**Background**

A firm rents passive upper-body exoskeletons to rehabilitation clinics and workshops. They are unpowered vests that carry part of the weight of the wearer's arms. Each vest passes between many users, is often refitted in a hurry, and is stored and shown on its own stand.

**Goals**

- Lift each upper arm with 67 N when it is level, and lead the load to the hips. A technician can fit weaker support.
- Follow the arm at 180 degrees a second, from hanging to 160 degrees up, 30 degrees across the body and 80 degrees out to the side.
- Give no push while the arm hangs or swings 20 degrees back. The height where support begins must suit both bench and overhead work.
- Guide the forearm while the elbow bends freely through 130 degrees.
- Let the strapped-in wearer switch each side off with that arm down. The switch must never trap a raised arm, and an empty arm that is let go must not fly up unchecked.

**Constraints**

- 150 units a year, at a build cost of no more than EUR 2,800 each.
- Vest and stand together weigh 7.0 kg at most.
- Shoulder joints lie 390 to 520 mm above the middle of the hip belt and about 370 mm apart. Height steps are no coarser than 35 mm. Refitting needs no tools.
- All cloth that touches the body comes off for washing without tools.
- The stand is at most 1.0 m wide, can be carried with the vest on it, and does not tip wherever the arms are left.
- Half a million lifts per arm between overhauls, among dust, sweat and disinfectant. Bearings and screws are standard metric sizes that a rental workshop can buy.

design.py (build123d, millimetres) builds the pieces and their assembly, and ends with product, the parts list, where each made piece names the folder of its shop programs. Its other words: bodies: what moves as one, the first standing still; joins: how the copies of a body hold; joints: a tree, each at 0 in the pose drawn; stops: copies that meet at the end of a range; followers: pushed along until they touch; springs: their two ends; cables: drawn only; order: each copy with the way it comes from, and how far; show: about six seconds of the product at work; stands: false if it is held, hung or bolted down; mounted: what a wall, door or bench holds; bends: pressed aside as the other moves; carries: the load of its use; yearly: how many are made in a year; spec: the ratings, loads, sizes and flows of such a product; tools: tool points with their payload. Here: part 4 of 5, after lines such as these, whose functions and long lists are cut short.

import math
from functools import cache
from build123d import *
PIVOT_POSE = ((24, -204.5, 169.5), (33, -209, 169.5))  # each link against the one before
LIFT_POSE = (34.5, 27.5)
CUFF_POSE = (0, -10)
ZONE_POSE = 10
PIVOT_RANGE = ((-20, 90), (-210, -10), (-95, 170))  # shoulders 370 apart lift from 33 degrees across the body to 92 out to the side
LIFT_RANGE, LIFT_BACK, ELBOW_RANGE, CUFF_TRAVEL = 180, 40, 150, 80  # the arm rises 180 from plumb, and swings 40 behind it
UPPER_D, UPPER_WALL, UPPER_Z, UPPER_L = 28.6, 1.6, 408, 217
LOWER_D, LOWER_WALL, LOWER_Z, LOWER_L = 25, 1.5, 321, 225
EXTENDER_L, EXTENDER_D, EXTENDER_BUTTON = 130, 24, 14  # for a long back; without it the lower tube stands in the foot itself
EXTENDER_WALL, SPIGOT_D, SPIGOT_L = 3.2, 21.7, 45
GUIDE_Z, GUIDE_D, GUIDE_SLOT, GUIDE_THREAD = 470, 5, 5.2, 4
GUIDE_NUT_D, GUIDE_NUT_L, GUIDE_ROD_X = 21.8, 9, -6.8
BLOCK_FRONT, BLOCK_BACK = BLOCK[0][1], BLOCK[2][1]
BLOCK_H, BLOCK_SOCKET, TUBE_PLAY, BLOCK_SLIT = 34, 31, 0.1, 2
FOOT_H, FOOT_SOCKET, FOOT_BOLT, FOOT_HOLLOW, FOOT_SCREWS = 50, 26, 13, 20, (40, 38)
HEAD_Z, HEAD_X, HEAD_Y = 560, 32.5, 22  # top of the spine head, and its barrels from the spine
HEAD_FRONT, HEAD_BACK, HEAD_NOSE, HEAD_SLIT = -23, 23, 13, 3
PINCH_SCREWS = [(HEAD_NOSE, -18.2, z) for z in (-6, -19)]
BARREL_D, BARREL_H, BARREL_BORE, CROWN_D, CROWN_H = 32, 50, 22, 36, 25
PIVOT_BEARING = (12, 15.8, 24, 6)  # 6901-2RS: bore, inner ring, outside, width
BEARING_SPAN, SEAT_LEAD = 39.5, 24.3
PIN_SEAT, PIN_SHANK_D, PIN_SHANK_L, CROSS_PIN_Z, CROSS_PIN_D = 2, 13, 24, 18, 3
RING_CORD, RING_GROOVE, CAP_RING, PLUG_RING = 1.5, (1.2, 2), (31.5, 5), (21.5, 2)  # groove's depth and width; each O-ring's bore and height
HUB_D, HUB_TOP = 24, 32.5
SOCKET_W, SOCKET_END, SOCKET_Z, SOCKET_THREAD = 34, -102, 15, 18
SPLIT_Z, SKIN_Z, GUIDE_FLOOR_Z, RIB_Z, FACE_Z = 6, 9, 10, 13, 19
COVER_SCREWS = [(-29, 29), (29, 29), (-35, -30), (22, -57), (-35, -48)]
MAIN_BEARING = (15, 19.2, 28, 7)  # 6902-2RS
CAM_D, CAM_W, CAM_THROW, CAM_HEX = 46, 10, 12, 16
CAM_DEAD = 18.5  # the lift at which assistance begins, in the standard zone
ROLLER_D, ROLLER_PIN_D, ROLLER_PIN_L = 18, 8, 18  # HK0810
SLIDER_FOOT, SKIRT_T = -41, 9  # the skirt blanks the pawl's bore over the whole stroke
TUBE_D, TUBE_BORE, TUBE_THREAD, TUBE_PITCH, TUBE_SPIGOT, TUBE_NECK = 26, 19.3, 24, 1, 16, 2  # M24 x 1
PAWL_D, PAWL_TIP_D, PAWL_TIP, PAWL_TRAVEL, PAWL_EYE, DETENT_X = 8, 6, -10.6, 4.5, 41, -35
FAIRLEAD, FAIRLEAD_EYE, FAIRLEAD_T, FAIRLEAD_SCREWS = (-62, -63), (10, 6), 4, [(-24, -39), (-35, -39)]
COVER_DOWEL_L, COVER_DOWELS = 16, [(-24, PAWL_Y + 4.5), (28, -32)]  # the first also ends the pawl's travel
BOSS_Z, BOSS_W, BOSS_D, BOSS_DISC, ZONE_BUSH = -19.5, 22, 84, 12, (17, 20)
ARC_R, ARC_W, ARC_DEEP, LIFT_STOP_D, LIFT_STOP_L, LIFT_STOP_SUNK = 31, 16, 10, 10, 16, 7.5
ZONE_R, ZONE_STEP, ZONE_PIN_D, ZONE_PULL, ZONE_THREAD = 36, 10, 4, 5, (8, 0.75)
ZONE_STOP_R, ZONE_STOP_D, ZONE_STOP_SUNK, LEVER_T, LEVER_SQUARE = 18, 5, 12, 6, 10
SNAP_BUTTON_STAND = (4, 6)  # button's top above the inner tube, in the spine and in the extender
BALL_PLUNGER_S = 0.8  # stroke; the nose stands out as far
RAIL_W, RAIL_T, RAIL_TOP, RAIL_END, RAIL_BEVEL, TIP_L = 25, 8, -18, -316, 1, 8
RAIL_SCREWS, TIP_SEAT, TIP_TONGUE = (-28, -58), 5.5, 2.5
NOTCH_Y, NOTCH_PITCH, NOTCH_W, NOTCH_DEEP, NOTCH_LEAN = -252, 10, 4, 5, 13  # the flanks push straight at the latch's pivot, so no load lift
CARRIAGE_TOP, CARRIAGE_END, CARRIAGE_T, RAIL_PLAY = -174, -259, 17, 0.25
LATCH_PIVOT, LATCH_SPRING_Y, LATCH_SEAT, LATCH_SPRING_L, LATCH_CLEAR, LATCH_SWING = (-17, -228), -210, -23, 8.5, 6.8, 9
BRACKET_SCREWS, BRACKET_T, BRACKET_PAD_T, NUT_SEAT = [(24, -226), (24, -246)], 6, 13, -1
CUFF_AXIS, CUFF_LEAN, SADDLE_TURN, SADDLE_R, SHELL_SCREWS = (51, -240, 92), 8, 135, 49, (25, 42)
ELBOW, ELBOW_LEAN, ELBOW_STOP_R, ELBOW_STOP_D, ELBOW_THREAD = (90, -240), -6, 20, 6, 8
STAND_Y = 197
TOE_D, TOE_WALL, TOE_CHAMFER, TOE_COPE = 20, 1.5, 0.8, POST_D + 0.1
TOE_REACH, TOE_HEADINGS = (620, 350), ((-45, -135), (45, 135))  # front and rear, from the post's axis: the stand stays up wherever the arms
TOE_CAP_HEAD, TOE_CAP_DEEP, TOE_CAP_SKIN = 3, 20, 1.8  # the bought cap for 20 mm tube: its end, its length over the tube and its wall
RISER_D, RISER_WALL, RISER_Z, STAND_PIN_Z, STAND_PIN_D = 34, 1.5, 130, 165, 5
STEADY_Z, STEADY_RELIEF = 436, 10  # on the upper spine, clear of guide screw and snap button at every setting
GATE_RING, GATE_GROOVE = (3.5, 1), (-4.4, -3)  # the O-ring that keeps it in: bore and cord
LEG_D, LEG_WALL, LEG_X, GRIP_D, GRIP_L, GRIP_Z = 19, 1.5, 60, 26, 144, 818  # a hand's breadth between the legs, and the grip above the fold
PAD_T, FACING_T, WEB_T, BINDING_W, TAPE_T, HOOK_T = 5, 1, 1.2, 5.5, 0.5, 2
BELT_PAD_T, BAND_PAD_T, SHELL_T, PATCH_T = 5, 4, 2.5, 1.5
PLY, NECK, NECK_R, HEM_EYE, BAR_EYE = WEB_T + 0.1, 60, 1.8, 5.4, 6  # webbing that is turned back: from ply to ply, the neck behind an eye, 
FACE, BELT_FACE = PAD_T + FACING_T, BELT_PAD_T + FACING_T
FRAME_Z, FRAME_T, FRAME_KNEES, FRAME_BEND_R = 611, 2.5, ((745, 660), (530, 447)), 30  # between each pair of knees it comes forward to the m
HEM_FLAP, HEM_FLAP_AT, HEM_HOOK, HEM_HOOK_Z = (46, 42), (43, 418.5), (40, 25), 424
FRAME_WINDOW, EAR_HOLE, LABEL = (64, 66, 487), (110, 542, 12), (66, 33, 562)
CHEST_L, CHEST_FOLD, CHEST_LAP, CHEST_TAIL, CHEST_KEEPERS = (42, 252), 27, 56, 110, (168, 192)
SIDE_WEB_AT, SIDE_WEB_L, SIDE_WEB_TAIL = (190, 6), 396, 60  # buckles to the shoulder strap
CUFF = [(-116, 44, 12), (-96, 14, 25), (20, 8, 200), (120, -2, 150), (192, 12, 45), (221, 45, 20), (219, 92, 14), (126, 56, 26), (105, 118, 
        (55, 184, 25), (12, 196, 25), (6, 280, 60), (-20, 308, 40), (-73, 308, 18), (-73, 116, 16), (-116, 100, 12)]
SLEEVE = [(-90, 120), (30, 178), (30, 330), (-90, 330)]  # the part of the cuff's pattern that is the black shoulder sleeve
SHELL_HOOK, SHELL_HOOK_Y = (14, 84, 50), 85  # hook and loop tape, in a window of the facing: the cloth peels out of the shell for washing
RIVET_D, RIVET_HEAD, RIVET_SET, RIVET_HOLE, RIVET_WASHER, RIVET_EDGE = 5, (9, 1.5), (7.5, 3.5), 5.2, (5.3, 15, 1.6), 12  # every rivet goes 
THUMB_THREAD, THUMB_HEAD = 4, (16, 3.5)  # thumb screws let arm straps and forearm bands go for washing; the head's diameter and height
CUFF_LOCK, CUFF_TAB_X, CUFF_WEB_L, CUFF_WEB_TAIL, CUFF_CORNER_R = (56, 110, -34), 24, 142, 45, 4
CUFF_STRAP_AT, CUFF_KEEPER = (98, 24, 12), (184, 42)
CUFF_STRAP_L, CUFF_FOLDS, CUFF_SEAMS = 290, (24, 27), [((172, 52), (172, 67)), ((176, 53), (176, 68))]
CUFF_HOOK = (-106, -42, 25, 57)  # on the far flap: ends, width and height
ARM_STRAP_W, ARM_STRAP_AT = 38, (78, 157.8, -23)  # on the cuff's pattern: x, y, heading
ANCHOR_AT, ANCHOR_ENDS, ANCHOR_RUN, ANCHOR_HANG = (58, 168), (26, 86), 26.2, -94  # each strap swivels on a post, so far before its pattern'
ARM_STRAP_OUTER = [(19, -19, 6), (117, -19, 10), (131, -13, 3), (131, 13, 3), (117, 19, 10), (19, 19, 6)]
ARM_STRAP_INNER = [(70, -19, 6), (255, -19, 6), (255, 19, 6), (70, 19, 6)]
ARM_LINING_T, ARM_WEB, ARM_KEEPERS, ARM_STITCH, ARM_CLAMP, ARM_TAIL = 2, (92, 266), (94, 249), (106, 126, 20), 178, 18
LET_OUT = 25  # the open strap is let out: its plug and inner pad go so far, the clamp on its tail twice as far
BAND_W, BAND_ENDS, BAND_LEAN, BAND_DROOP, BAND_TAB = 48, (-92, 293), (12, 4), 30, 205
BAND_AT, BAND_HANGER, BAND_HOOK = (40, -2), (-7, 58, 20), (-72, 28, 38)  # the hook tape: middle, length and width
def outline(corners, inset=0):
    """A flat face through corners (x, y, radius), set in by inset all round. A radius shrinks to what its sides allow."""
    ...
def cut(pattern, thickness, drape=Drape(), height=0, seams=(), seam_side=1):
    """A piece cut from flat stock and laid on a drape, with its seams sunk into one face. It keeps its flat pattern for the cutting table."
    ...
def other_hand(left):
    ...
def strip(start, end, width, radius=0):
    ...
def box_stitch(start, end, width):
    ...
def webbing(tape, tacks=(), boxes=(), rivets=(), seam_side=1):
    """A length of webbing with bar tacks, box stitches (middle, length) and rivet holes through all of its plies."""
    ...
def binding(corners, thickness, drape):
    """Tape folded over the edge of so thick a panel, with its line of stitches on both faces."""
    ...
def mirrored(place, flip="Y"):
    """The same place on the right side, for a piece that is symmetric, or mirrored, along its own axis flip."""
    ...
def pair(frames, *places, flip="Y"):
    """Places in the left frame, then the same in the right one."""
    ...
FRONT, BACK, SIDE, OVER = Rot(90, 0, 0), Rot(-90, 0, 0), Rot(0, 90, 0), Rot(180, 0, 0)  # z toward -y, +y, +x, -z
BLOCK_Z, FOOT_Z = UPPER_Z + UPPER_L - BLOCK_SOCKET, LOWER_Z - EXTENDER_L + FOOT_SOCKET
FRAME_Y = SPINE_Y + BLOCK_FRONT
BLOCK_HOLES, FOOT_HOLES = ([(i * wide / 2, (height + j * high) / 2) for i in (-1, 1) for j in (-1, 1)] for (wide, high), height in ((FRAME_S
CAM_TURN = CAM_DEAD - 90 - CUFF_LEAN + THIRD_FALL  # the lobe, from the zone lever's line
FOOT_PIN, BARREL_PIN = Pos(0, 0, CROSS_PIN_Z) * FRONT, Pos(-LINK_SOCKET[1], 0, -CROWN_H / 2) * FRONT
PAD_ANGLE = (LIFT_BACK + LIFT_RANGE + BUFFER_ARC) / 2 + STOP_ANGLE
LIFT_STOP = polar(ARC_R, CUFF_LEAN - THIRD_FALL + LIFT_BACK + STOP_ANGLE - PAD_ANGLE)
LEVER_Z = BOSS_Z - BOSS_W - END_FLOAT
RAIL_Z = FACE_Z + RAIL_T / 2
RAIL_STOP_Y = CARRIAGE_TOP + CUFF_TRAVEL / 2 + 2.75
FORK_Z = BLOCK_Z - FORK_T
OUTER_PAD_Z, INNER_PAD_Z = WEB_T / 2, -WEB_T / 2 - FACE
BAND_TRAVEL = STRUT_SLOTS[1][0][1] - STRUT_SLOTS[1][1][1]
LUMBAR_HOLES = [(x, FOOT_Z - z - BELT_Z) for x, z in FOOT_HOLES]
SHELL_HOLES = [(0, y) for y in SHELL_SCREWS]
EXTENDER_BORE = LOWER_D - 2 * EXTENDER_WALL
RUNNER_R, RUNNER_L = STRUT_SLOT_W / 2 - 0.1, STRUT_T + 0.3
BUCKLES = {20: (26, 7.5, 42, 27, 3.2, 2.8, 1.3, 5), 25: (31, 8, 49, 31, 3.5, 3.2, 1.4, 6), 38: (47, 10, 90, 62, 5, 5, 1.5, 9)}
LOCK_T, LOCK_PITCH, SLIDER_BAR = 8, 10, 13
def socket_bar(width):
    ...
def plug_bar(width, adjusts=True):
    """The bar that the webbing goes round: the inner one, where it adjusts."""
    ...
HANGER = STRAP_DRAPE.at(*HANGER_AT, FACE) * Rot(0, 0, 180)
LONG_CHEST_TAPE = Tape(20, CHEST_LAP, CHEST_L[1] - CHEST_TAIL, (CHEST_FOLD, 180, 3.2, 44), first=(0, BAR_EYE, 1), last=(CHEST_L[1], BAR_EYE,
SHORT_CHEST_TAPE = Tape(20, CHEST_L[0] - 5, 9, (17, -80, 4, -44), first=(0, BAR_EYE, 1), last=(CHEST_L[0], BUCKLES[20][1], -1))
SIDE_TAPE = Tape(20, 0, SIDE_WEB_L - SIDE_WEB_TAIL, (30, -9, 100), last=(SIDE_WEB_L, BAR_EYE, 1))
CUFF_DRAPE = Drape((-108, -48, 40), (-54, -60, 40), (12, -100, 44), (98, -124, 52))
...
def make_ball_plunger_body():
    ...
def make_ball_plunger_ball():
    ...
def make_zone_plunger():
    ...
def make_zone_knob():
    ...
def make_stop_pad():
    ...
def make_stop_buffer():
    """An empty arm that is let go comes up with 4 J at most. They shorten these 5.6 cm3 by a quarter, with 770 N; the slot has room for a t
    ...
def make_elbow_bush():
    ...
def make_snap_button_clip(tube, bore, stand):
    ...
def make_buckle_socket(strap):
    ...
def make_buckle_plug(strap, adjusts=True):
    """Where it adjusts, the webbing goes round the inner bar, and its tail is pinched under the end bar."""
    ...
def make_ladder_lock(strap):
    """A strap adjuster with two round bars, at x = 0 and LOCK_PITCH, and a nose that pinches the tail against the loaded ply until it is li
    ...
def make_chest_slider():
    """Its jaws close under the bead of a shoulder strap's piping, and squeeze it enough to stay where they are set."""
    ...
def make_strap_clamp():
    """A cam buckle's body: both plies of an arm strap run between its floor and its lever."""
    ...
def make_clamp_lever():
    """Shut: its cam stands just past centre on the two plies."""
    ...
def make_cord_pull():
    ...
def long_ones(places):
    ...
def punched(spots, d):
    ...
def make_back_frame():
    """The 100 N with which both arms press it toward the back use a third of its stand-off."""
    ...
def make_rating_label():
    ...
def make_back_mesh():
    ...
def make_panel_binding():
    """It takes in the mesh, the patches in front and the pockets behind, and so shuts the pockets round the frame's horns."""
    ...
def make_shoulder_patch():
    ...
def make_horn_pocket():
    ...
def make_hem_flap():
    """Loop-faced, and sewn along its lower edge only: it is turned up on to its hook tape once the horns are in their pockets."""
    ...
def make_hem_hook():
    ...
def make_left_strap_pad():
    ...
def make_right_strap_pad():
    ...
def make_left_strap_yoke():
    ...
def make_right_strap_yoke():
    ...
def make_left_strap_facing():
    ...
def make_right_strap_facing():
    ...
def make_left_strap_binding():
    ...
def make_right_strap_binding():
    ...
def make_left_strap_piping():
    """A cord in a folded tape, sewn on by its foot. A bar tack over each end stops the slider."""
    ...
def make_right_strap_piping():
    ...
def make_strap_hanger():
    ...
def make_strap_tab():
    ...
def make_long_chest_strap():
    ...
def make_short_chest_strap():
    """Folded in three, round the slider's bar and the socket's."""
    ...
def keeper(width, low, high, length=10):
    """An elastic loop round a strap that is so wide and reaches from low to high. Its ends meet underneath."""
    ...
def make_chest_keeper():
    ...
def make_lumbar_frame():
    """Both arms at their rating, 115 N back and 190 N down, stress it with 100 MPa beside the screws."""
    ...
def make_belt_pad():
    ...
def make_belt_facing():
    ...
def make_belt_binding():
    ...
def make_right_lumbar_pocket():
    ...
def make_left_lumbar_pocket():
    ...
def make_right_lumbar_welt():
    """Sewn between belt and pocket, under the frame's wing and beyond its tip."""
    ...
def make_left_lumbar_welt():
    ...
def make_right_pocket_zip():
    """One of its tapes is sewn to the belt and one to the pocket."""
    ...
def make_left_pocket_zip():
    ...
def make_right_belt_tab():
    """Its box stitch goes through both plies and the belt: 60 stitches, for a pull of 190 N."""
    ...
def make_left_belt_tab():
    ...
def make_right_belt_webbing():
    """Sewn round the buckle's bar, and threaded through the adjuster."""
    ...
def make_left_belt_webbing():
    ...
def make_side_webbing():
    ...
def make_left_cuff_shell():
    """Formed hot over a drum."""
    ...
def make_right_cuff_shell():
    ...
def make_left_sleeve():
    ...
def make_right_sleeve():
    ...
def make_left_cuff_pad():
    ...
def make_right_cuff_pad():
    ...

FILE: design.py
@cache
def make_left_cuff_facing():
    pattern = outline(CUFF, TAPE_T) - outline(SLEEVE) - Pos(0, SHELL_HOOK_Y) * outline(strip(*SHELL_HOOK), -0.5) - punched(SHELL_HOLES + [ANCHOR_AT, CUFF_TAB_AT], 13)
    return cut(pattern, FACING_T, CUFF_DRAPE, PAD_T, [Edge.make_line(*ends) for ends in CUFF_SEAMS])


def make_right_cuff_facing():
    return other_hand(make_left_cuff_facing())


def shell_tape(height):
    return cut(outline(strip(*SHELL_HOOK)), FACING_T / 2, CUFF_DRAPE, height)


def make_shell_hook():
    return shell_tape(FACE - FACING_T / 2)


def make_pad_loop():
    return shell_tape(PAD_T)


@cache
def make_left_cuff_binding():
    return binding(CUFF, FACE, CUFF_DRAPE)


def make_right_cuff_binding():
    return other_hand(make_left_cuff_binding())


@cache
def make_left_cuff_webbing():
    """Sewn to the cuff strap, and threaded through the adjuster."""
    return webbing(CUFF_TAPE, boxes=[(CUFF_WEB_L - 16, 26)])


def make_right_cuff_webbing():
    return other_hand(make_left_cuff_webbing())


def cuff_strap(k):
    """Loop-faced webbing that shuts the cuff on the hook tape of its far flap; its tail hangs open."""
    return cut(outline(strip(0, CUFF_STRAP_L, 20)), SHELL_T, CUFF_STRAP_DRAPES[k], seams=box_stitch(CUFF_STRAP_L - 42, CUFF_STRAP_L - 3, 15), seam_side=-1)


def make_left_cuff_strap():
    return cuff_strap(0)


def make_right_cuff_strap():
    return other_hand(cuff_strap(1))


def make_cuff_hook():
    return cut(outline(strip(*CUFF_HOOK[:3])), HOOK_T, CUFF_DRAPE, FACE)


def make_cuff_keeper():
    return cut(outline(strip(-15, 15, 7)), WEB_T)


@cache
def make_left_cuff_tab():
    return webbing(CUFF_TAB_TAPE, tacks=(-9.5, 9.5), rivets=[0], seam_side=-1)


def make_right_cuff_tab():
    return other_hand(make_left_cuff_tab())


@cache
def make_left_buckle_tab():
    return webbing(BUCKLE_TAB_TAPE, boxes=[(38, 38)], rivets=[0], seam_side=-1)


def make_right_buckle_tab():
    return other_hand(make_left_buckle_tab())


def make_strap_anchor():
    return webbing(OPEN_ANCHOR_TAPE, tacks=[ANCHOR_ENDS[0] - 3], rivets=[0], seam_side=-1)


def make_shut_anchor():
    return webbing(SHUT_ANCHOR_TAPE, tacks=[ANCHOR_ENDS[0] - 3 - ANCHOR_RUN], rivets=[-ANCHOR_RUN], seam_side=-1)


def make_strap_post():
    """Bonded into the shell. An arm strap swivels on it, and the thumb screw bears on its end, so the strap doesn't turn the screw."""
    seat, top, (head, height), bore = -0.2 - SHELL_T - WEB_T - PLY, RIVET_WASHER[2], RIVET_HEAD, THUMB_THREAD / 2
    return turned([(bore, seat - height), (head / 4, seat - height), (head / 2, seat - height / 4), (head / 2, seat), (RIVET_D / 2, seat), (RIVET_D / 2, top), (bore, top)])


def make_tab_rivet():
    """As set: its head lies inside the shell, and its hollow end is rolled over the washer, which lies on z = 0."""
    seat, top, (head, height), (rolled, bore) = -0.2 - SHELL_T - WEB_T - PLY, RIVET_WASHER[2], RIVET_HEAD, RIVET_SET
    return turned([(0, seat - height), (head / 4, seat - height, 4), (head / 2, seat - height / 4), (head / 2, seat), (RIVET_D / 2, seat), (RIVET_D / 2, top), (rolled / 2, top),
                   (rolled / 2, top + 1, 0.7), (bore / 2, top + 1, 0.7), (bore / 2, top - 0.2), (0, top - 1)])


def make_shut_outer_lining():
    return cut(outline(ARM_STRAP_OUTER), ARM_LINING_T, SHUT_TAPE, OUTER_PAD_Z)


def make_shut_outer_pad():
    return cut(outline(ARM_STRAP_OUTER), FACE - ARM_LINING_T, SHUT_TAPE, OUTER_PAD_Z + ARM_LINING_T, box_stitch(*ARM_STITCH))


def make_shut_inner_lining():
    return cut(outline(ARM_STRAP_INNER), ARM_LINING_T, SHUT_TAPE, INNER_PAD_Z)


def make_shut_inner_pad():
    return cut(outline(ARM_STRAP_INNER), FACE - ARM_LINING_T, SHUT_TAPE, INNER_PAD_Z + ARM_LINING_T)

def make_open_outer_lining():
    return cut(outline(ARM_STRAP_OUTER), ARM_LINING_T, OPEN_TAPE, OUTER_PAD_Z)


def make_open_outer_pad():
    return cut(outline(ARM_STRAP_OUTER), FACE - ARM_LINING_T, OPEN_TAPE, OUTER_PAD_Z + ARM_LINING_T, box_stitch(*ARM_STITCH))


def make_open_inner_lining():
    return cut(Pos(LET_OUT, 0) * outline(ARM_STRAP_INNER), ARM_LINING_T, OPEN_TAPE, INNER_PAD_Z)


def make_open_inner_pad():
    return cut(Pos(LET_OUT, 0) * outline(ARM_STRAP_INNER), FACE - ARM_LINING_T, OPEN_TAPE, INNER_PAD_Z + ARM_LINING_T)


def make_shut_webbing():
    return webbing(SHUT_TAPE)


def make_open_webbing():
    return webbing(OPEN_TAPE)


def make_strap_keeper():
    """Sewn to the inner pad, which slides by it along the outer one."""
    return keeper(ARM_STRAP_W, -FACE, WEB_T + FACE)


def make_pad_keeper():
    """Sewn to the inner pad's far end; the webbing runs through it."""
    return keeper(ARM_STRAP_W, -FACE, WEB_T + PLY - 0.4)


def make_pull_tab():
    return cut(outline(strip(0, 34, 20, 3)), WEB_T, ARM_PULL_DRAPE, seams=box_stitch(15, 31, 14))


# Forearm bands
def band_hanger(k):
    return cut(outline(strip(*BAND_HANGER)) - punched([(0, 0)], 4.2), WEB_T, BAND_HANGER_DRAPES[k])


def make_left_band_hanger():
    return band_hanger(0)


def make_right_band_hanger():
    return band_hanger(1)


def make_band_pad():
    return cut(outline(strip(*BAND_ENDS, BAND_W, 12), TAPE_T), BAND_PAD_T, BAND_DRAPE)


def make_band_binding():
    return binding(strip(*BAND_ENDS, BAND_W, 12), BAND_PAD_T + FACING_T, BAND_DRAPE)


def make_band_facing():
    return cut(outline(strip(*BAND_ENDS, BAND_W, 12), TAPE_T), FACING_T, BAND_DRAPE, BAND_PAD_T)


def make_band_tab():
    return cut(outline(strip(BAND_TAB, BAND_ENDS[1], BAND_W, 12), TAPE_T), FACING_T, BAND_DRAPE, BAND_PAD_T)


def make_band_hook():
    """On the band's inner end; the loop lining of the outer end laps over it."""
    return cut(outline(strip(-BAND_HOOK[1] / 2, BAND_HOOK[1] / 2, BAND_HOOK[2])), HOOK_T)


def placed(piece, places):
    return [place * piece for place in places]


if __name__ == "__main__":
    assembly = Compound(children=[
        SPINE * Pos(0, 0, LOWER_Z) * make_lower_spine(),  # Lower spine-1
        SPINE * Pos(0, 0, FOOT_Z) * Rot(0, 180, 0) * make_spine_foot(),  # Spine foot-1
        SPINE * Pos(0, BLOCK_BACK, FOOT_Z - FOOT_BOLT) * BACK * Rot(0, 0, 90) * make_foot_lever(),  # Foot lever-1
        SNAP * make_snap_button_clip(LOWER_D, LOWER_D - 2 * LOWER_WALL, SNAP_BUTTON_STAND[0]),  # Snap button-1
        SPINE * Pos(0, 0, LOWER_Z - EXTENDER_L) * make_spine_extender(),  # Spine extender-1
        EXTENDER_SNAP * make_snap_button_clip(SPIGOT_D, EXTENDER_BORE, SNAP_BUTTON_STAND[1]),  # Extender button-1
        SPINE * Pos((LOWER_D - GUIDE_NUT_D) / 2 - LOWER_WALL, 0, GUIDE_Z) * make_guide_nut(),  # Guide nut-1
        SPINE * Pos(LOWER_D / 2, 0, GUIDE_Z) * SIDE * make_guide_screw(),  # Guide screw-1
        HIPS[0] * make_lumbar_frame(),  # Lumbar frame-1
        *placed(make_button_screw(5, 10), [HIPS[0] * Pos(x, y, BELT_FACE) * OVER for x, y in LUMBAR_HOLES]),  # Foot screw
        HIPS[0] * make_belt_pad(),  # Belt pad-1
        HIPS[0] * make_belt_facing(),  # Belt facing-1
        HIPS[0] * make_belt_binding(),  # Belt binding-1
        pair(HIPS)[1] * make_left_lumbar_pocket(),  # Left lumbar pocket-1
        pair(HIPS)[0] * make_right_lumbar_pocket(),  # Right lumbar pocket-1
        pair(HIPS)[1] * make_left_lumbar_welt(),  # Left lumbar welt-1
        pair(HIPS)[0] * make_right_lumbar_welt(),  # Right lumbar welt-1
        pair(HIPS)[1] * make_left_pocket_zip(),  # Left pocket zip-1
        pair(HIPS)[0] * make_right_pocket_zip(),  # Right pocket zip-1
        pair(BELT_LOCKS)[1] * make_left_belt_tab(),  # Left belt tab-1
        pair(BELT_LOCKS)[0] * make_right_belt_tab(),  # Right belt tab-1
        *placed(make_ladder_lock(38), pair(BELT_ADJUSTERS)[::-1]),  # Belt adjuster
        pair(BELT_ADJUSTERS, Pos(LOCK_PITCH, 0))[1] * make_left_belt_webbing(),  # Left belt webbing-1
        pair(BELT_ADJUSTERS, Pos(LOCK_PITCH, 0))[0] * make_right_belt_webbing(),  # Right belt webbing-1
        BELT_BUCKLE * make_buckle_socket(38),  # Belt socket-1
        BELT_BUCKLE * make_buckle_plug(38, False),  # Belt plug-1
        *placed(make_side_webbing(), SIDE_WEBS),  # Side webbing
        *placed(make_buckle_plug(20), [web * SIDE_TAPE.under(SIDE_WEB_L) * Pos(plug_bar(20), 0) * Rot(0, 0, 180) for web in SIDE_WEBS]),  # Side plug
        SPINE * Pos(0, 0, UPPER_Z) * make_upper_spine(),  # Upper spine-1
        SPINE * Pos(0, 0, HEAD_Z) * make_spine_head(),  # Spine head-1
        SPINE * Pos(0, 0, BLOCK_Z) * make_frame_block(),  # Frame block-1
        SPINE * Pos(0, BLOCK_BACK, BLOCK_Z + BLOCK_H / 2) * BACK * make_cap_screw(5, 40),  # Spine bolt-1
        SPINE * Pos(0, HEAD_BACK, HEAD_Z - CROWN_H / 2) * BACK * make_cap_screw(5, 10),  # Head screw-1
        *placed(make_cap_screw(4, 25), [SPINE * Pos(x, y, HEAD_Z + z) * SIDE for x, y, z in PINCH_SCREWS]),  # Pinch screw
        BACK_FRAME * make_back_frame(),  # Back frame-1
        *placed(make_button_screw(5, 10), [DATUM * Pos(x, FRAME_Y - FRAME_T, BLOCK_Z + z) * FRONT for x, z in BLOCK_HOLES]),  # Frame screw
        DATUM * Pos(0, FRAME_Y - FRAME_T, LABEL[2]) * FRONT * make_rating_label(),  # Rating label-1
        DATUM * FRONT * make_back_mesh(),  # Back mesh-1
        DATUM * FRONT * make_panel_binding(),  # Panel binding-1
        *placed(make_shoulder_patch(), pair([DATUM * FRONT] * 2, Pos(0, 0, FACING_T + PATCH_T / 2), flip="Z")),  # Shoulder patch
        *placed(make_horn_pocket(), pair([DATUM * FRONT] * 2, Pos(0, 0, -FRAME_T - WEB_T / 2), flip="Z")),  # Horn pocket
        *placed(make_hem_flap(), pair(HEM, Pos(0, HEM_FLAP_AT[1]), flip="X")),  # Hem flap
        *placed(make_hem_hook(), pair(HEM, Pos(0, HEM_HOOK_Z), flip="X")),  # Hem hook
        pair(STRAPS)[0] * make_left_strap_pad(),  # Left strap pad-1
        pair(STRAPS)[1] * make_right_strap_pad(),  # Right strap pad-1
        pair(STRAPS)[0] * make_left_strap_yoke(),  # Left strap yoke-1
        pair(STRAPS)[1] * make_right_strap_yoke(),  # Right strap yoke-1
        pair(STRAPS)[0] * make_left_strap_binding(),  # Left strap binding-1
        pair(STRAPS)[1] * make_right_strap_binding(),  # Right strap binding-1
        pair(STRAPS)[0] * make_left_strap_facing(),  # Left strap facing-1
        pair(STRAPS)[1] * make_right_strap_facing(),  # Right strap facing-1
        pair(STRAPS, Pos(0, 0, FACE))[0] * make_left_strap_piping(),  # Left strap piping-1
        pair(STRAPS, Pos(0, 0, FACE))[1] * make_right_strap_piping(),  # Right strap piping-1
        *placed(make_strap_hanger(), pair(STRAPS, HANGER)),  # Strap hanger
        *placed(make_strap_tab(), pair(STRAPS, STRAP_END)),  # Strap tab
        *placed(make_buckle_socket(20), pair(STRAPS, STRAP_END * Pos(socket_bar(20), 0))),  # Strap socket
        *placed(make_chest_slider(), SLIDERS),  # Chest slider
        SHORT_CHEST * make_short_chest_strap(),  # Short chest strap-1
        LONG_CHEST * make_long_chest_strap(),  # Long chest strap-1
        *placed(make_chest_keeper(), [LONG_CHEST * LONG_CHEST_TAPE.at(x, 0, PLY + WEB_T / 2) * OVER for x in CHEST_KEEPERS]),  # Chest keeper
        SHORT_CHEST * SHORT_CHEST_TAPE.under(CHEST_L[0]) * Pos(socket_bar(20), 0, WEB_T - BUCKLES[20][1]) * make_buckle_socket(20),  # Chest socket-1
        LONG_CHEST * LONG_CHEST_TAPE.under(CHEST_L[1]) * Pos(plug_bar(20), 0) * Rot(0, 0, 180) * make_buckle_plug(20),  # Chest plug-1
        *placed(make_inner_link(), pair(INNER)),  # Inner link
        *placed(make_outer_link(), pair(OUTER)),  # Outer link
        *placed(make_link_barrel(), pair(BARRELS[0])),  # Link barrel
        *placed(make_top_barrel(), pair(BARRELS[1])),  # Top barrel
        *placed(make_inner_collar(), pair(INNER)),  # Inner collar
        pair(OUTER)[0] * make_left_outer_collar(),  # Left outer collar-1
        pair(OUTER)[1] * make_right_outer_collar(),  # Right outer collar-1
        PINS[2] * make_left_third_hub(),  # Left third hub-1
        PINS[5] * make_right_third_hub(),  # Right third hub-1
        pair(THIRD)[0] * make_left_third_link(),  # Left third link-1
        pair(THIRD)[1] * make_right_third_link(),  # Right third link-1
        *placed(make_shoulder_boss(), pair(BOSS, Pos(0, 0, BOSS_Z))),  # Shoulder boss
        *placed(make_pivot_pin(), long_ones(PINS)),  # Pivot pin
        *placed(make_top_pin(), PINS[2::3]),  # Top pin
        *placed(make_spring_pin(CROSS_PIN_D, HUB_D), [pin * FOOT_PIN for pin in PINS]),  # Cross pin
        *placed(make_spring_pin(CROSS_PIN_D, HUB_D), SOCKET_PINS),  # Socket pin
        *placed(make_inner_ring(PIVOT_BEARING), on_pivots(-PIVOT_BEARING[3])),  # Upper inner ring
        *placed(make_outer_ring(PIVOT_BEARING), on_pivots(-PIVOT_BEARING[3])),  # Upper outer ring
        *placed(make_inner_ring(PIVOT_BEARING), on_pivots(-BEARING_SPAN, OVER)),  # Lower inner ring
        *placed(make_outer_ring(PIVOT_BEARING), on_pivots(-BEARING_SPAN, OVER)),  # Lower outer ring
        *placed(make_pivot_spacer(), long_ones(on_pivots(-BEARING_SPAN))),  # Pivot spacer
        *placed(make_top_spacer(), on_pivots(-BEARING_SPAN)[2::3]),  # Top spacer
        *placed(ring(5.3, 15, 1), on_pivots(-BEARING_SPAN - PIVOT_BEARING[3], OVER)),  # Pivot washer
        *placed(make_button_screw(5, 10), on_pivots(-BEARING_SPAN - PIVOT_BEARING[3] - 1, OVER)),  # Pivot screw
        *placed(make_barrel_cap(), long_ones(on_pivots(-BARREL_H))),  # Barrel cap
        *placed(make_o_ring(CAP_RING[0]), long_ones(on_pivots(CAP_RING[1] - BARREL_H))),  # Cap ring
        *placed(make_o_ring(PLUG_RING[0]), on_pivots(PLUG_RING[1] - BARREL_H)[2::3]),  # Plug ring
        *placed(make_barrel_plug(), on_pivots(-BARREL_H)[2::3]),  # Barrel plug
        *placed(make_stop_pad(), pair(BOSS, Rot(0, 0, -PAD_ANGLE) * Pos(ARC_R, 0, BOSS_Z - ARC_DEEP / 2), flip="Z")),  # Stop pad
        *placed(make_stop_buffer(), pair(BOSS, Pos(0, 0, BOSS_Z - ARC_DEEP / 2), flip="Z")),  # Stop buffer
        *placed(ring(MAIN_BEARING[0] + 0.04, *ZONE_BUSH, 0.3), pair(BOSS, Pos(0, 0, BOSS_Z) * OVER)),  # Zone bush
        *placed(make_dowel(ZONE_STOP_D, 16), pair(BOSS, Pos(-ZONE_STOP_R, 0, BOSS_Z - BOSS_W + ZONE_STOP_SUNK) * OVER)),  # Zone dowel
        *placed(make_main_shaft(), SHAFTS),  # Main shaft
        *placed(make_cam(), pair(ZONE, Rot(0, 0, CAM_TURN), flip="Z")),  # Cam
        *placed(make_cam_spacer(), pair(ZONE, Pos(0, 0, CAM_W / 2))),  # Cam spacer
        *placed(make_boss_spacer(), pair(BOSS, Pos(0, 0, BOSS_Z))),  # Boss spacer
        *placed(make_inner_ring(MAIN_BEARING), MAIN_BEARINGS),  # Main inner ring
        *placed(make_outer_ring(MAIN_BEARING), MAIN_BEARINGS),  # Main outer ring
        *placed(make_zone_lever(), pair(ZONE, Pos(0, 0, LEVER_Z))),  # Zone lever
        *placed(ring(5.3, 15, 1), pair(BOSS, Pos(0, 0, LEVER_Z - LEVER_T) * OVER)),  # Lever washer
        *placed(make_button_screw(5, 10), pair(BOSS, Pos(0, 0, LEVER_Z - LEVER_T - 1) * OVER)),  # Lever screw
        *placed(make_zone_plunger(), KNOBS),  # Zone plunger
        *placed(make_zone_knob(), KNOBS),  # Zone knob
        pair(ARM)[0] * make_left_housing(),  # Left housing-1
        pair(ARM)[1] * make_right_housing(),  # Right housing-1
        pair(ARM)[0] * make_left_cover(),  # Left cover-1
        pair(ARM)[1] * make_right_cover(),  # Right cover-1
        *placed(make_dowel(LIFT_STOP_D, LIFT_STOP_L), pair(ARM, Pos(*LIFT_STOP, LIFT_STOP_SUNK - FACE_Z - LIFT_STOP_L))),  # Lift stop
        *placed(make_button_screw(3, 10), pair(ARM, *[Pos(x, y, -SKIN_Z) * OVER for x, y in COVER_SCREWS])),  # Cover screw
        *placed(make_dowel(3, COVER_DOWEL_L), pair(ARM, *[Pos(x, y, -SKIN_Z) for x, y in COVER_DOWELS])),  # Cover dowel
        *placed(make_guide_liner(), LINERS),  # Guide liner
        *placed(make_spring_tube(), SPRING_SEATS),  # Spring tube
        *placed(make_spring_cap(), SPRING_SEATS),  # Spring cap
        *placed(make_gas_spring_body(), SPRING_SEATS),  # Gas spring body
        *placed(make_gas_spring_rod(), pair(FOLLOWER, Pos(0, SLIDER_FOOT) * BACK)),  # Gas spring rod
        *placed(make_slider(), pair(FOLLOWER, flip="Z")),  # Slider
        *placed(make_dowel(ROLLER_PIN_D, ROLLER_PIN_L), pair(FOLLOWER, Pos(0, 0, -ROLLER_PIN_L / 2))),  # Roller pin
        *placed(make_needle_bearing_needles(), pair(FOLLOWER, Pos(0, 0, -CAM_W / 2))),  # Needles
        *placed(make_needle_bearing_cup(), pair(FOLLOWER, Pos(0, 0, -CAM_W / 2))),  # Needle cup
        *placed(make_roller(), pair(FOLLOWER, Pos(0, 0, -CAM_W / 2))),  # Roller
        *placed(make_pawl(), pair(SWITCH)),  # Pawl
        *placed(make_ball_plunger_body(), DETENTS),  # Detent body
        *placed(make_ball_plunger_ball(), DETENTS),  # Detent ball
        *placed(make_cord_pull(), TETHER_PULLS),  # Tether pull
        pair(ARM)[0] * make_left_fairlead(),  # Left fairlead-1
        pair(ARM)[1] * make_right_fairlead(),  # Right fairlead-1
        *placed(make_button_screw(3, 10), pair(ARM, *[Pos(x, y, SKIN_Z + FAIRLEAD_T) for x, y in FAIRLEAD_SCREWS])),  # Fairlead screw
        pair(ARM, Pos(0, 0, RAIL_Z))[0] * make_left_rail(),  # Left rail-1
        pair(ARM, Pos(0, 0, RAIL_Z))[1] * make_right_rail(),  # Right rail-1
        *placed(make_button_screw(5, 16), pair(ARM, *[Pos(0, y, FACE_Z + RAIL_T) for y in RAIL_SCREWS])),  # Rail screw
        *placed(make_cap_screw(3, 8), pair(ARM, Pos(0, RAIL_STOP_Y, FACE_Z + RAIL_T))),  # Rail stop
        *placed(make_rail_tip(), pair(ARM, Pos(0, 0, RAIL_Z), flip="X")),  # Rail tip
        *placed(make_button_screw(3, 12), pair(ARM, Pos(0, RAIL_END - TIP_SEAT, RAIL_Z) * FRONT)),  # Tip screw
        pair(CARRIAGE)[0] * make_left_carriage(),  # Left carriage-1
        pair(CARRIAGE)[1] * make_right_carriage(),  # Right carriage-1
        *placed(ring(4, 5, -6), pair(CARRIAGE, *INSERTS)),  # Insert
        *placed(make_latch(), pair(CARRIAGE, flip="Z")),  # Latch
        *placed(make_dowel(3, 16), pair(CARRIAGE, Pos(*LATCH_PIVOT, -8))),  # Latch pin
        *placed(make_latch_spring(), LATCH_SPRINGS),  # Latch spring
        pair(WRAP)[0] * make_left_cuff_shell(),  # Left cuff shell-1
        pair(WRAP)[1] * make_right_cuff_shell(),  # Right cuff shell-1
        *placed(make_shell_hook(), pair(WRAP, Pos(0, SHELL_HOOK_Y))),  # Shell hook
        *placed(make_pad_loop(), pair(WRAP, Pos(0, SHELL_HOOK_Y))),  # Pad loop
        *placed(ring(4.3, 12, 1), pair(WRAP, *[Pos(0, y, FACE) * OVER for y in SHELL_SCREWS])),  # Shell washer
        *placed(make_button_screw(4, 10), pair(WRAP, *[Pos(0, y, FACE - 1) * OVER for y in SHELL_SCREWS])),  # Shell screw
        pair(WRAP)[0] * make_left_sleeve(),  # Left sleeve-1
        pair(WRAP)[1] * make_right_sleeve(),  # Right sleeve-1
        pair(WRAP)[0] * make_left_cuff_pad(),  # Left cuff pad-1
        pair(WRAP)[1] * make_right_cuff_pad(),  # Right cuff pad-1
        pair(WRAP)[0] * make_left_cuff_facing(),  # Left cuff facing-1
        pair(WRAP)[1] * make_right_cuff_facing(),  # Right cuff facing-1
        pair(WRAP)[0] * make_left_cuff_binding(),  # Left cuff binding-1
        pair(WRAP)[1] * make_right_cuff_binding(),  # Right cuff binding-1
        pair(CUFF_LOCKS, Pos(LOCK_PITCH, 0))[0] * make_left_cuff_webbing(),  # Left cuff webbing-1
        pair(CUFF_LOCKS, Pos(LOCK_PITCH, 0))[1] * make_right_cuff_webbing(),  # Right cuff webbing-1
        pair(CUFF_STRAPS)[0] * make_left_cuff_strap(),  # Left cuff strap-1
        pair(CUFF_STRAPS)[1] * make_right_cuff_strap(),  # Right cuff strap-1
        *placed(make_cuff_keeper(), pair(WRAP, CUFF_DRAPE.at(*CUFF_KEEPER, FACE + SHELL_T) * Rot(0, 0, 90))),  # Cuff keeper
        *placed(make_cuff_hook(), pair(WRAP, Pos(0, CUFF_HOOK[3]))),  # Cuff hook
        pair(CUFF_TABS)[0] * make_left_cuff_tab(),  # Left cuff tab-1
        pair(CUFF_TABS)[1] * make_right_cuff_tab(),  # Right cuff tab-1
        *placed(make_ladder_lock(25), pair(CUFF_LOCKS)),  # Cuff adjuster
        pair(BUCKLE_TABS)[0] * make_left_buckle_tab(),  # Left buckle tab-1
        pair(BUCKLE_TABS)[1] * make_right_buckle_tab(),  # Right buckle tab-1
        *placed(make_buckle_socket(25), ARM_SOCKETS),  # Arm socket
        *placed(make_buckle_plug(25), ARM_PLUGS),  # Arm plug
        ANCHOR * make_strap_anchor(),  # Strap anchor-1
        SHUT_STRAP * make_shut_anchor(),  # Shut anchor-1
        *placed(make_strap_post(), RIVETS[::3]),  # Strap post
        *placed(make_thumb_screw(), [place * Pos(0, 0, RIVET_WASHER[2]) for place in RIVETS[::3]]),  # Strap screw
        *placed(make_tab_rivet(), RIVETS[1:3] + RIVETS[4:]),  # Tab rivet
        *placed(ring(*RIVET_WASHER), RIVETS),  # Rivet washer
        SHUT_STRAP * make_shut_outer_lining(),  # Shut outer lining-1
        SHUT_STRAP * make_shut_outer_pad(),  # Shut outer pad-1
        SHUT_STRAP * make_shut_inner_lining(),  # Shut inner lining-1
        SHUT_STRAP * make_shut_inner_pad(),  # Shut inner pad-1
        OPEN_STRAP * make_open_outer_lining(),  # Open outer lining-1
        OPEN_STRAP * make_open_outer_pad(),  # Open outer pad-1
        OPEN_STRAP * make_open_inner_lining(),  # Open inner lining-1
        OPEN_STRAP * make_open_inner_pad(),  # Open inner pad-1
        SHUT_STRAP * make_shut_webbing(),  # Shut webbing-1
        OPEN_STRAP * make_open_webbing(),  # Open webbing-1
        *placed(make_strap_keeper(), KEEPERS[0]),  # Strap keeper
        *placed(make_pad_keeper(), KEEPERS[1]),  # Pad keeper

        *placed(make_strap_clamp(), CLAMPS),  # Strap clamp
        *placed(make_clamp_lever(), CLAMPS),  # Clamp lever
        *placed(make_pull_tab(), PULL_TABS),  # Pull tab
        STRAP_PULL * make_cord_pull(),  # Strap pull-1
        *placed(make_elbow_bracket(), pair(CARRIAGE, Pos(0, 0, -(CARRIAGE_T + BRACKET_T) / 2), flip="Z")),  # Elbow bracket
        *placed(make_button_screw(5, 20), pair(CARRIAGE, *[Pos(x, y, -CARRIAGE_T / 2 - BRACKET_T) * OVER for x, y in BRACKET_SCREWS])),  # Bracket screw
        *placed(make_bracket_nut(), pair(CARRIAGE, *[Pos(x, y, NUT_SEAT) for x, y in BRACKET_SCREWS])),  # Bracket nut
        *placed(make_elbow_screw(), pair(HINGE)),  # Elbow screw
        *placed(make_dowel(ELBOW_STOP_D, 20), pair(HINGE, Pos(-ELBOW_STOP_R, 0, -BRACKET_PAD_T))),  # Elbow dowel
        *placed(make_forearm_strut(), pair(FOREARM, flip="Z")),  # Forearm strut
        *placed(make_elbow_bush(), pair(HINGE, Pos(0, 0, 1) * OVER)),  # Elbow bush
        pair(BAND_HANGERS)[0] * make_left_band_hanger(),  # Left band hanger-1
        pair(BAND_HANGERS)[1] * make_right_band_hanger(),  # Right band hanger-1
        *placed(make_band_runner(), pair(RUNNERS)),  # Band runner
        *placed(ring(4.3, 9, 0.8), pair(BAND_HANGERS, OVER, Pos(0, 0, WEB_T))),  # Band washer
        *placed(make_thumb_screw(), pair(BAND_HANGERS, Pos(0, 0, WEB_T + 0.8))),  # Band screw
        *placed(make_band_pad(), pair(BAND)),  # Band pad
        *placed(make_band_binding(), pair(BAND)),  # Band binding
        BAND[0] * make_band_facing(),  # Band facing-1
        mirrored(BAND[1]) * make_band_tab(),  # Band tab-1
        *placed(make_band_hook(), pair([frame * BAND_DRAPE.at(BAND_HOOK[0], 0, BAND_PAD_T + facing) for frame, facing in zip(BAND, (FACING_T, 0))])),  # Band hook
        Pos(0, STAND_Y, TOE_CAP_SKIN + TOE_D) * make_stand_base(),  # Stand base-1
        *placed(make_toe(TOE_REACH[0]), FRONT_TOES),  # Front toe
        *placed(make_toe(TOE_REACH[1]), REAR_TOES),  # Rear toe
        *placed(make_toe_cap(), [place * OVER for place in FRONT_TOES + REAR_TOES]),  # Toe cap
        Pos(0, STAND_Y) * make_stand_post(),  # Stand post-1
        STAND * Pos(0, 0, RISER_Z) * make_stand_riser(),  # Stand riser-1
        STAND * Pos(0, 0, STAND_PIN_Z) * BACK * make_spring_pin(STAND_PIN_D, 40),  # Stand pin-1
        STAND * Pos(0, 0, FORK_Z) * make_stand_cradle(),  # Stand cradle-1
        *placed(make_gate_pin(), GATES),  # Gate pin
        *placed(make_o_ring(*GATE_RING), [place * Pos(0, 0, sum(GATE_GROOVE) / 2) for place in GATES]),  # Gate ring
        STAND * Pos(0, 0, STEADY_Z) * make_stand_steady(),  # Stand steady-1
        *placed(make_handle_leg(), [STAND * Pos(side * LEG_X, 0, BLOCK_Z) for side in (-1, 1)]),  # Handle leg
        STAND * Pos(0, 0, GRIP_Z) * SIDE * make_handle_grip(),  # Handle grip-1
    ])

AL6061, AL7075, STEEL, ACETAL = "aluminium 6061-T6", "aluminium 7075-T6", "alloy steel 42CrMo4", "acetal (POM)"
BLUE, BLACK, WEBBING, TAPE, ANODISED = "#3fa2ec fabric", "#2a2a34 fabric", "#20212a fabric", "#2c2b38 fabric", "#23242c anodised aluminium"
# A wearer at 180 degrees a second draws 0.04 m/s at most, so the spring's valve shuts only on an empty arm that runs away.
GAS_SPRING = "nitrogen gas spring 10/19, stroke 32, length 124, 1140 to 1470 N, with speed-limiting valve: open to 0.045 m/s, 0.05 at most"
SIDES = ("left", "right")
SWUNG_OUT, UNFOLDED = (50, -170, 145), (20, -25, -20)
TOGETHER, WORN, APART, WIDE, SPREAD = (-10, -25, -85), (24, -73, -41), (62, -132, 30), (43, -162, 109), (8, -167, 159)


def made(name, material, finish, **more):
    return name, {"folder": name.lower().replace(" ", "_"), "material": material, "finish": finish, **more}


def bought(name, what, **more):
    return name, {"bought": what, **more}


def thread(male, d, pitch, start, end):
    return [{"male": male, "d": d, "pitch": pitch, "from": [0, 0, start], "to": [0, 0, end]}]


def socket_thread(hand):
    return [{"male": False, "d": TUBE_THREAD, "pitch": TUBE_PITCH, "from": [0, hand * SOCKET_END, 0], "to": [0, hand * (SOCKET_END + SOCKET_THREAD), 0]}]


def copies(name, count, first=1):
    return [f"{name}-{first + k}" for k in range(count)]


def names(k):
    """A side's word, and the names of its single copies, its sets of copies and its handed pieces."""
    return SIDES[k], lambda name: f"{name}-{k + 1}", lambda name, count: copies(name, count, k * count + 1), lambda name: f"{SIDES[k].title()} {name}-1"


def spot(place, *offset):
    return list((place * Pos(*offset or (0, 0, 0))).position)


def way(place, *direction):
    return list((place * Pos(*direction or (0, 0, 1))).position - place.position)


def joint(name, kind, on, moves, place, axis, limits=None, **more):
    return {"name": name, "type": kind, "on": on, "moves": moves, "at": spot(place), "axis": way(place, *axis), **({"range": list(limits)} if limits else {}), **more}


def pivots(k, angles):
    """Joint values that bring a side's free pivots to these angles."""
    return {f"{SIDES[k]} A{j + 1}": angle - PIVOT_POSE[k][j] for j, angle in enumerate(angles) if angle is not None}


def side_bodies(k):
    side, one, some, own = names(k)
    return {
        f"{side} inner link": [one("Inner link"), one("Link barrel"), one("Inner collar"), some("Pivot pin", 2)[0], some("Cross pin", 3)[0], some("Upper inner ring", 3)[0],
            some("Upper outer ring", 3)[1], some("Lower inner ring", 3)[0], some("Lower outer ring", 3)[1], some("Pivot spacer", 2)[0], some("Pivot washer", 3)[0],
            some("Pivot screw", 3)[0], some("Barrel cap", 2)[1], some("Cap ring", 2)[1], some("Socket pin", 4)[0]],
        f"{side} outer link": [one("Outer link"), one("Top barrel"), own("outer collar"), some("Pivot pin", 2)[1], some("Cross pin", 3)[1], some("Upper inner ring", 3)[1],
            some("Upper outer ring", 3)[2], some("Lower inner ring", 3)[1], some("Lower outer ring", 3)[2], some("Pivot spacer", 2)[1], some("Pivot washer", 3)[1],
            some("Pivot screw", 3)[1], one("Plug ring"), one("Barrel plug"), some("Socket pin", 4)[1]],
        f"{side} third link": [own("third hub"), own("third link"), one("Shoulder boss"), one("Top pin"), some("Cross pin", 3)[2], some("Upper inner ring", 3)[2],
            some("Lower inner ring", 3)[2], one("Top spacer"), some("Pivot washer", 3)[2], some("Pivot screw", 3)[2], one("Stop pad"), one("Stop buffer"), one("Zone dowel"),
            one("Zone bush"), *some("Socket pin", 4)[2:]],
        "torso": [some("Upper outer ring", 3)[0], some("Lower outer ring", 3)[0], some("Barrel cap", 2)[0], some("Cap ring", 2)[0]],
        f"{side} cam": [one("Main shaft"), one("Cam"), one("Cam spacer"), one("Boss spacer"), *some("Main inner ring", 2), one("Zone lever"), one("Lever washer"), one("Lever screw"),
            one("Zone plunger")],
        f"{side} arm": [*some("Main outer ring", 2), own("housing"), own("cover"), one("Lift stop"), *some("Cover screw", 5), *some("Cover dowel", 2),
            own("fairlead"), *some("Fairlead screw", 2), *some("Tether pull", 2),
            one("Spring tube"), one("Spring cap"), one("Gas spring body"), one("Detent body"), own("rail"), *some("Rail screw", 2), one("Rail stop"), one("Rail tip"), one("Tip screw")],
        f"{side} zone knob": [one("Zone knob")],
        f"{side} follower": [one("Gas spring rod"), one("Slider"), one("Roller pin"), one("Needles"), *some("Guide liner", 2)],
        f"{side} roller": [one("Needle cup"), one("Roller")],
        f"{side} pawl": [one("Pawl")],
        f"{side} detent": [one("Detent ball")],
        f"{side} cuff": [own("carriage"), *some("Insert", 2), one("Latch pin"), one("Latch spring"), own("cuff shell"), *some("Shell screw", 2), own("sleeve"), own("cuff pad"),
            own("cuff facing"), own("cuff binding"), own("cuff webbing"), own("cuff strap"), one("Cuff keeper"), own("cuff tab"), one("Cuff adjuster"), own("buckle tab"),
            one("Cuff hook"), one("Shell hook"), one("Pad loop"), *some("Shell washer", 2), one("Strap post"), one("Strap screw"), *some("Tab rivet", 2), *some("Rivet washer", 3), one("Arm socket"),
            one("Elbow bracket"), *some("Bracket screw", 2), *some("Bracket nut", 2), one("Elbow screw"), one("Elbow dowel")],
        f"{side} latch": [one("Latch")],
        f"{side} forearm": [one("Forearm strut"), one("Elbow bush")],
        f"{side} band": [one("Band runner"), own("band hanger"), *some("Band washer", 2), one("Band screw"), one("Band pad"), one("Band binding"), one("Band hook")],
    }


def side_joints(k):
    side, one, some, own = names(k)
    turn = (0, 0, 1 - 2 * k)
    links = ["torso", f"{side} inner link", f"{side} outer link", f"{side} third link"]
    stroke = [roller_reach(LIFT_POSE[k]) - roller_reach(CAM_DEAD + ZONE_POSE + a) for a in (0, 180)]
    out, down, on = pivots(k, UNFOLDED), {f"{side} A4": -LIFT_POSE[k]}, {f"{side} switch": PAWL_TRAVEL}
    first = [pivots(k, (None, -60, 0)), pivots(k, (42, None, None)), pivots(k, (40, -40, None))]
    return [
        *[joint(f"{side} A{j + 1}", "hinge", links[j], links[j + 1], PIVOTS[3 * k + j], turn, [end - PIVOT_POSE[k][j] for end in PIVOT_RANGE[j]], after=first[j]) for j in range(3)],
        joint(f"{side} zone", "hinge", links[3], f"{side} cam", pair(BOSS)[k], turn, (-ZONE_STEP - ZONE_POSE, ZONE_STEP - ZONE_POSE),
              after={**out, f"{side} A4": ZONE_STEP + ZONE_POSE - LIFT_POSE[k], f"{side} zone knob": ZONE_PULL}, holds_by=[one("Zone knob"), one("Shoulder boss")]),
        joint(f"{side} zone knob", "slide", f"{side} cam", f"{side} zone knob", KNOBS[k], (0, 0, 1), (0, ZONE_PULL)),
        # Switched off, the arm leans its roller on the cam; switched on, the wearer's arm holds it down.
        joint(f"{side} A4", "hinge", f"{side} cam", f"{side} arm", pair(ARM)[k], turn, (-LIFT_BACK - LIFT_POSE[k], LIFT_RANGE - LIFT_POSE[k]), after=out | on, holds_by=[one("Roller"), one("Cam")]),
        joint(f"{side} follower", "slide", f"{side} arm", f"{side} follower", pair(FOLLOWER, BACK)[k], (0, 0, 1), stroke),
        joint(f"{side} roller", "hinge", f"{side} follower", f"{side} roller", pair(FOLLOWER)[k], turn),
        joint(f"{side} switch", "slide", f"{side} arm", f"{side} pawl", pair(SWITCH)[k], (0, 0, 1), (0, PAWL_TRAVEL), after=out | down, holds_by=[one("Detent ball"), one("Pawl")]),
        joint(f"{side} detent", "slide", f"{side} arm", f"{side} detent", DETENTS[k], (0, 0, -1), (0, BALL_PLUNGER_S)),
        joint(f"{side} cuff", "slide", f"{side} arm", f"{side} cuff", pair(CARRIAGE, Pos(0, NOTCH_Y) * BACK)[k], (0, 0, 1), [end * CUFF_TRAVEL / 2 - CUFF_POSE[k] for end in (-1, 1)],
              after={**out, f"{side} latch": -LATCH_CLEAR}, holds_by=[own("rail"), one("Latch")]),
        joint(f"{side} latch", "hinge", f"{side} cuff", f"{side} latch", pair(CARRIAGE, Pos(LATCH_PIVOT))[k], turn, (-LATCH_SWING, 0)),
        joint(f"{side} elbow", "hinge", f"{side} cuff", f"{side} forearm", pair(FOREARM)[k], turn, (0, ELBOW_RANGE), holds_by="hand"),
        joint(f"{side} band", "slide", f"{side} forearm", f"{side} band", pair(RUNNERS, Pos(0, 0, RUNNER_L / 2) * BACK)[k], (0, 0, 1), (0, BAND_TRAVEL), holds_by="hand"),
    ]


def side_stops(k):
    side, one, some, own = names(k)
    limits = {entry["name"]: entry.get("range") for entry in side_joints(k)}
    meeting = {**{f"A{j + 1}": [[collar, ["Spine head-1", one("Link barrel"), one("Top barrel")][j]]] * 2 for j, collar in enumerate((one("Inner collar"), own("outer collar"), own("third hub")))},
               "A4": [[one("Lift stop"), pad] for pad in (one("Stop pad"), one("Stop buffer"))],
               "zone": [[one("Zone lever"), one("Zone dowel")]] * 2,
               "switch": [[one("Pawl"), some("Cover dowel", 2)[0]]] * 2,
               "cuff": [[own("carriage"), one("Rail tip")], [own("carriage"), one("Rail stop")]],
               "elbow": [[one("Forearm strut"), one("Elbow dowel")]] * 2,
               "band": [[one("Band runner"), one("Forearm strut")]] * 2}
    return [{"joint": f"{side} {name}", "at": at, "between": between} for name, ends in meeting.items() for at, between in zip(limits[f"{side} {name}"], ends)]


def to(first, kind, *others):
    return [[other, first, kind] for other in others]


def side_joins(k):
    side, one, some, own = names(k)
    barrels, links = ["Spine head-1", one("Link barrel"), one("Top barrel")], [one("Inner link"), one("Outer link"), own("third hub")]
    caps, rings = [*some("Barrel cap", 2), one("Barrel plug")], [*some("Cap ring", 2), one("Plug ring")]
    collars, sockets = [one("Inner collar"), own("outer collar"), own("third hub")], [*barrels[1:], own("third hub"), one("Shoulder boss")]
    joins = to(links[0], "glue", collars[0]) + to(links[1], "glue", collars[1])  # the links are bonded with structural epoxy, in a jig that holds their pivots parallel
    for socket, tube, pin in zip(sockets, [*links[:2], own("third link"), own("third link")], some("Socket pin", 4)):
        joins += to(socket, "glue", tube) + to(socket, "press", pin)
    for j in range(3):
        here = lambda name: some(name, 3)[j]
        joins += to(barrels[j], "press", here("Upper outer ring"), here("Lower outer ring")) + to(collars[j], "press", here("Cross pin"))
        joins += to(links[j], "glue", [*some("Pivot pin", 2), one("Top pin")][j]) + to(rings[j], "press", caps[j], barrels[j])
    return [
        *joins,
        *to(one("Shoulder boss"), "glue", one("Stop pad"), one("Stop buffer")), *to(one("Shoulder boss"), "press", one("Zone dowel"), one("Zone bush")),
        *to(own("housing"), "press", some("Main outer ring", 2)[0], *some("Cover dowel", 2)), *to(own("cover"), "press", some("Main outer ring", 2)[1], one("Lift stop")),
        *to(own("housing"), "glue", one("Spring tube")),  # its thread is bonded, so that only the cap comes undone
        *to(one("Slider"), "press", one("Roller pin"), *some("Guide liner", 2)), *to(one("Roller"), "press", one("Needle cup")),
        *to(own("carriage"), "press", one("Latch pin"), *some("Insert", 2)),  # the knurled inserts are set hot
        *to(one("Elbow bracket"), "press", one("Elbow dowel")), *to(one("Forearm strut"), "press", one("Elbow bush")),
        # No needle goes through plastic: webbing goes round the bar of a buckle, adjuster or slider, and is sewn to itself there (sew) or threaded so that it locks (tie).
        *to(own("cuff pad"), "sew", own("cuff facing"), own("cuff binding"), own("sleeve"), one("Pad loop")), *to(own("cuff facing"), "sew", own("cuff strap"), one("Cuff hook")),
        *to(own("cuff strap"), "sew", own("cuff webbing"), one("Cuff keeper")), *to(own("cuff shell"), "glue", one("Shell hook"), one("Strap post")),  # an acrylic adhesive, free of solvent
        *to(one("Cuff adjuster"), "sew", own("cuff tab")), *to(one("Cuff adjuster"), "tie", own("cuff webbing")), *to(one("Arm socket"), "sew", own("buckle tab")),
        *to(one("Band pad"), "sew", one("Band binding"), own("band hanger")),
        *to(own("strap pad"), "sew", own("strap yoke"), own("strap binding"), own("strap facing")), *to(own("strap facing"), "sew", own("strap piping"), one("Strap tab")),
        *to(one("Strap hanger"), "sew", own("strap yoke"), one("Shoulder patch")), *to(one("Strap socket"), "sew", one("Strap tab")), *to(own("strap piping"), "clamp", one("Chest slider")),
        # With the hem flaps and the zips open, the cloth comes off both frames for washing.
        *to("Back mesh-1", "sew", one("Shoulder patch")), *to("Panel binding-1", "sew", one("Horn pocket"), one("Hem flap")), *to("Back frame-1", "glue", one("Hem hook")),
        *to("Belt facing-1", "sew", own("belt tab"), one("Side webbing"), own("lumbar welt")), *to(own("lumbar pocket"), "sew", own("lumbar welt"), own("pocket zip")),
        *to("Belt binding-1", "sew", own("pocket zip")),
        *to(one("Side plug"), "tie", one("Side webbing")), *to(one("Belt adjuster"), "sew", own("belt tab")), *to(one("Belt adjuster"), "tie", own("belt webbing")),
        *to(("Belt plug-1", "Belt socket-1")[k], "sew", own("belt webbing")),
    ]


def arm_strap_joins(state, k):
    """The webbing runs from the outer pad round the plug's bar and back through the clamp; both pinch it. The inner pad only hangs on by its elastic keepers."""
    return [*to(f"{state} outer lining-1", "sew", f"{state} outer pad-1", f"{state} webbing-1", ("Strap anchor-1", "Shut anchor-1")[k - 1]),
            *to(f"{state} webbing-1", "sew", f"Pull tab-{k}"), *to(f"{state} webbing-1", "clamp", f"Strap clamp-{k}", f"Arm plug-{k}"), *to(f"{state} outer pad-1", "tie", f"Strap keeper-{k}"),
            *to(f"{state} inner lining-1", "sew", f"{state} inner pad-1", f"Strap keeper-{k}", f"Pad keeper-{k}")]


X, Y, Z = Vector(1, 0, 0), Vector(0, 1, 0), Vector(0, 0, 1)


def put(what, place=Location(), direction=Z, travel=80):
    """A step of the order: what comes in from a direction of a frame."""
    return {"put": [what] if isinstance(what, str) else what, "from": way(place, *direction), "travel": travel}


def threaded(*straps):
    return [{"put": [strap], "in_place": "threaded"} for strap in straps]


def aside(first, steps, *way_in):
    """A group that is built on its first copy, and then put in."""
    group = f"{first} group"
    return [{"group": group, "steps": [{"put": [first]}, *steps]}, put(f"@{group}", *way_in)]


def hung(first, steps, frame):
    """Cloth that is sewn aside, and then slid on to a frame or shell with its zips and flaps open."""
    group, way_in = aside(first, steps)
    return [group, {"put": way_in["put"], "along": frame}]
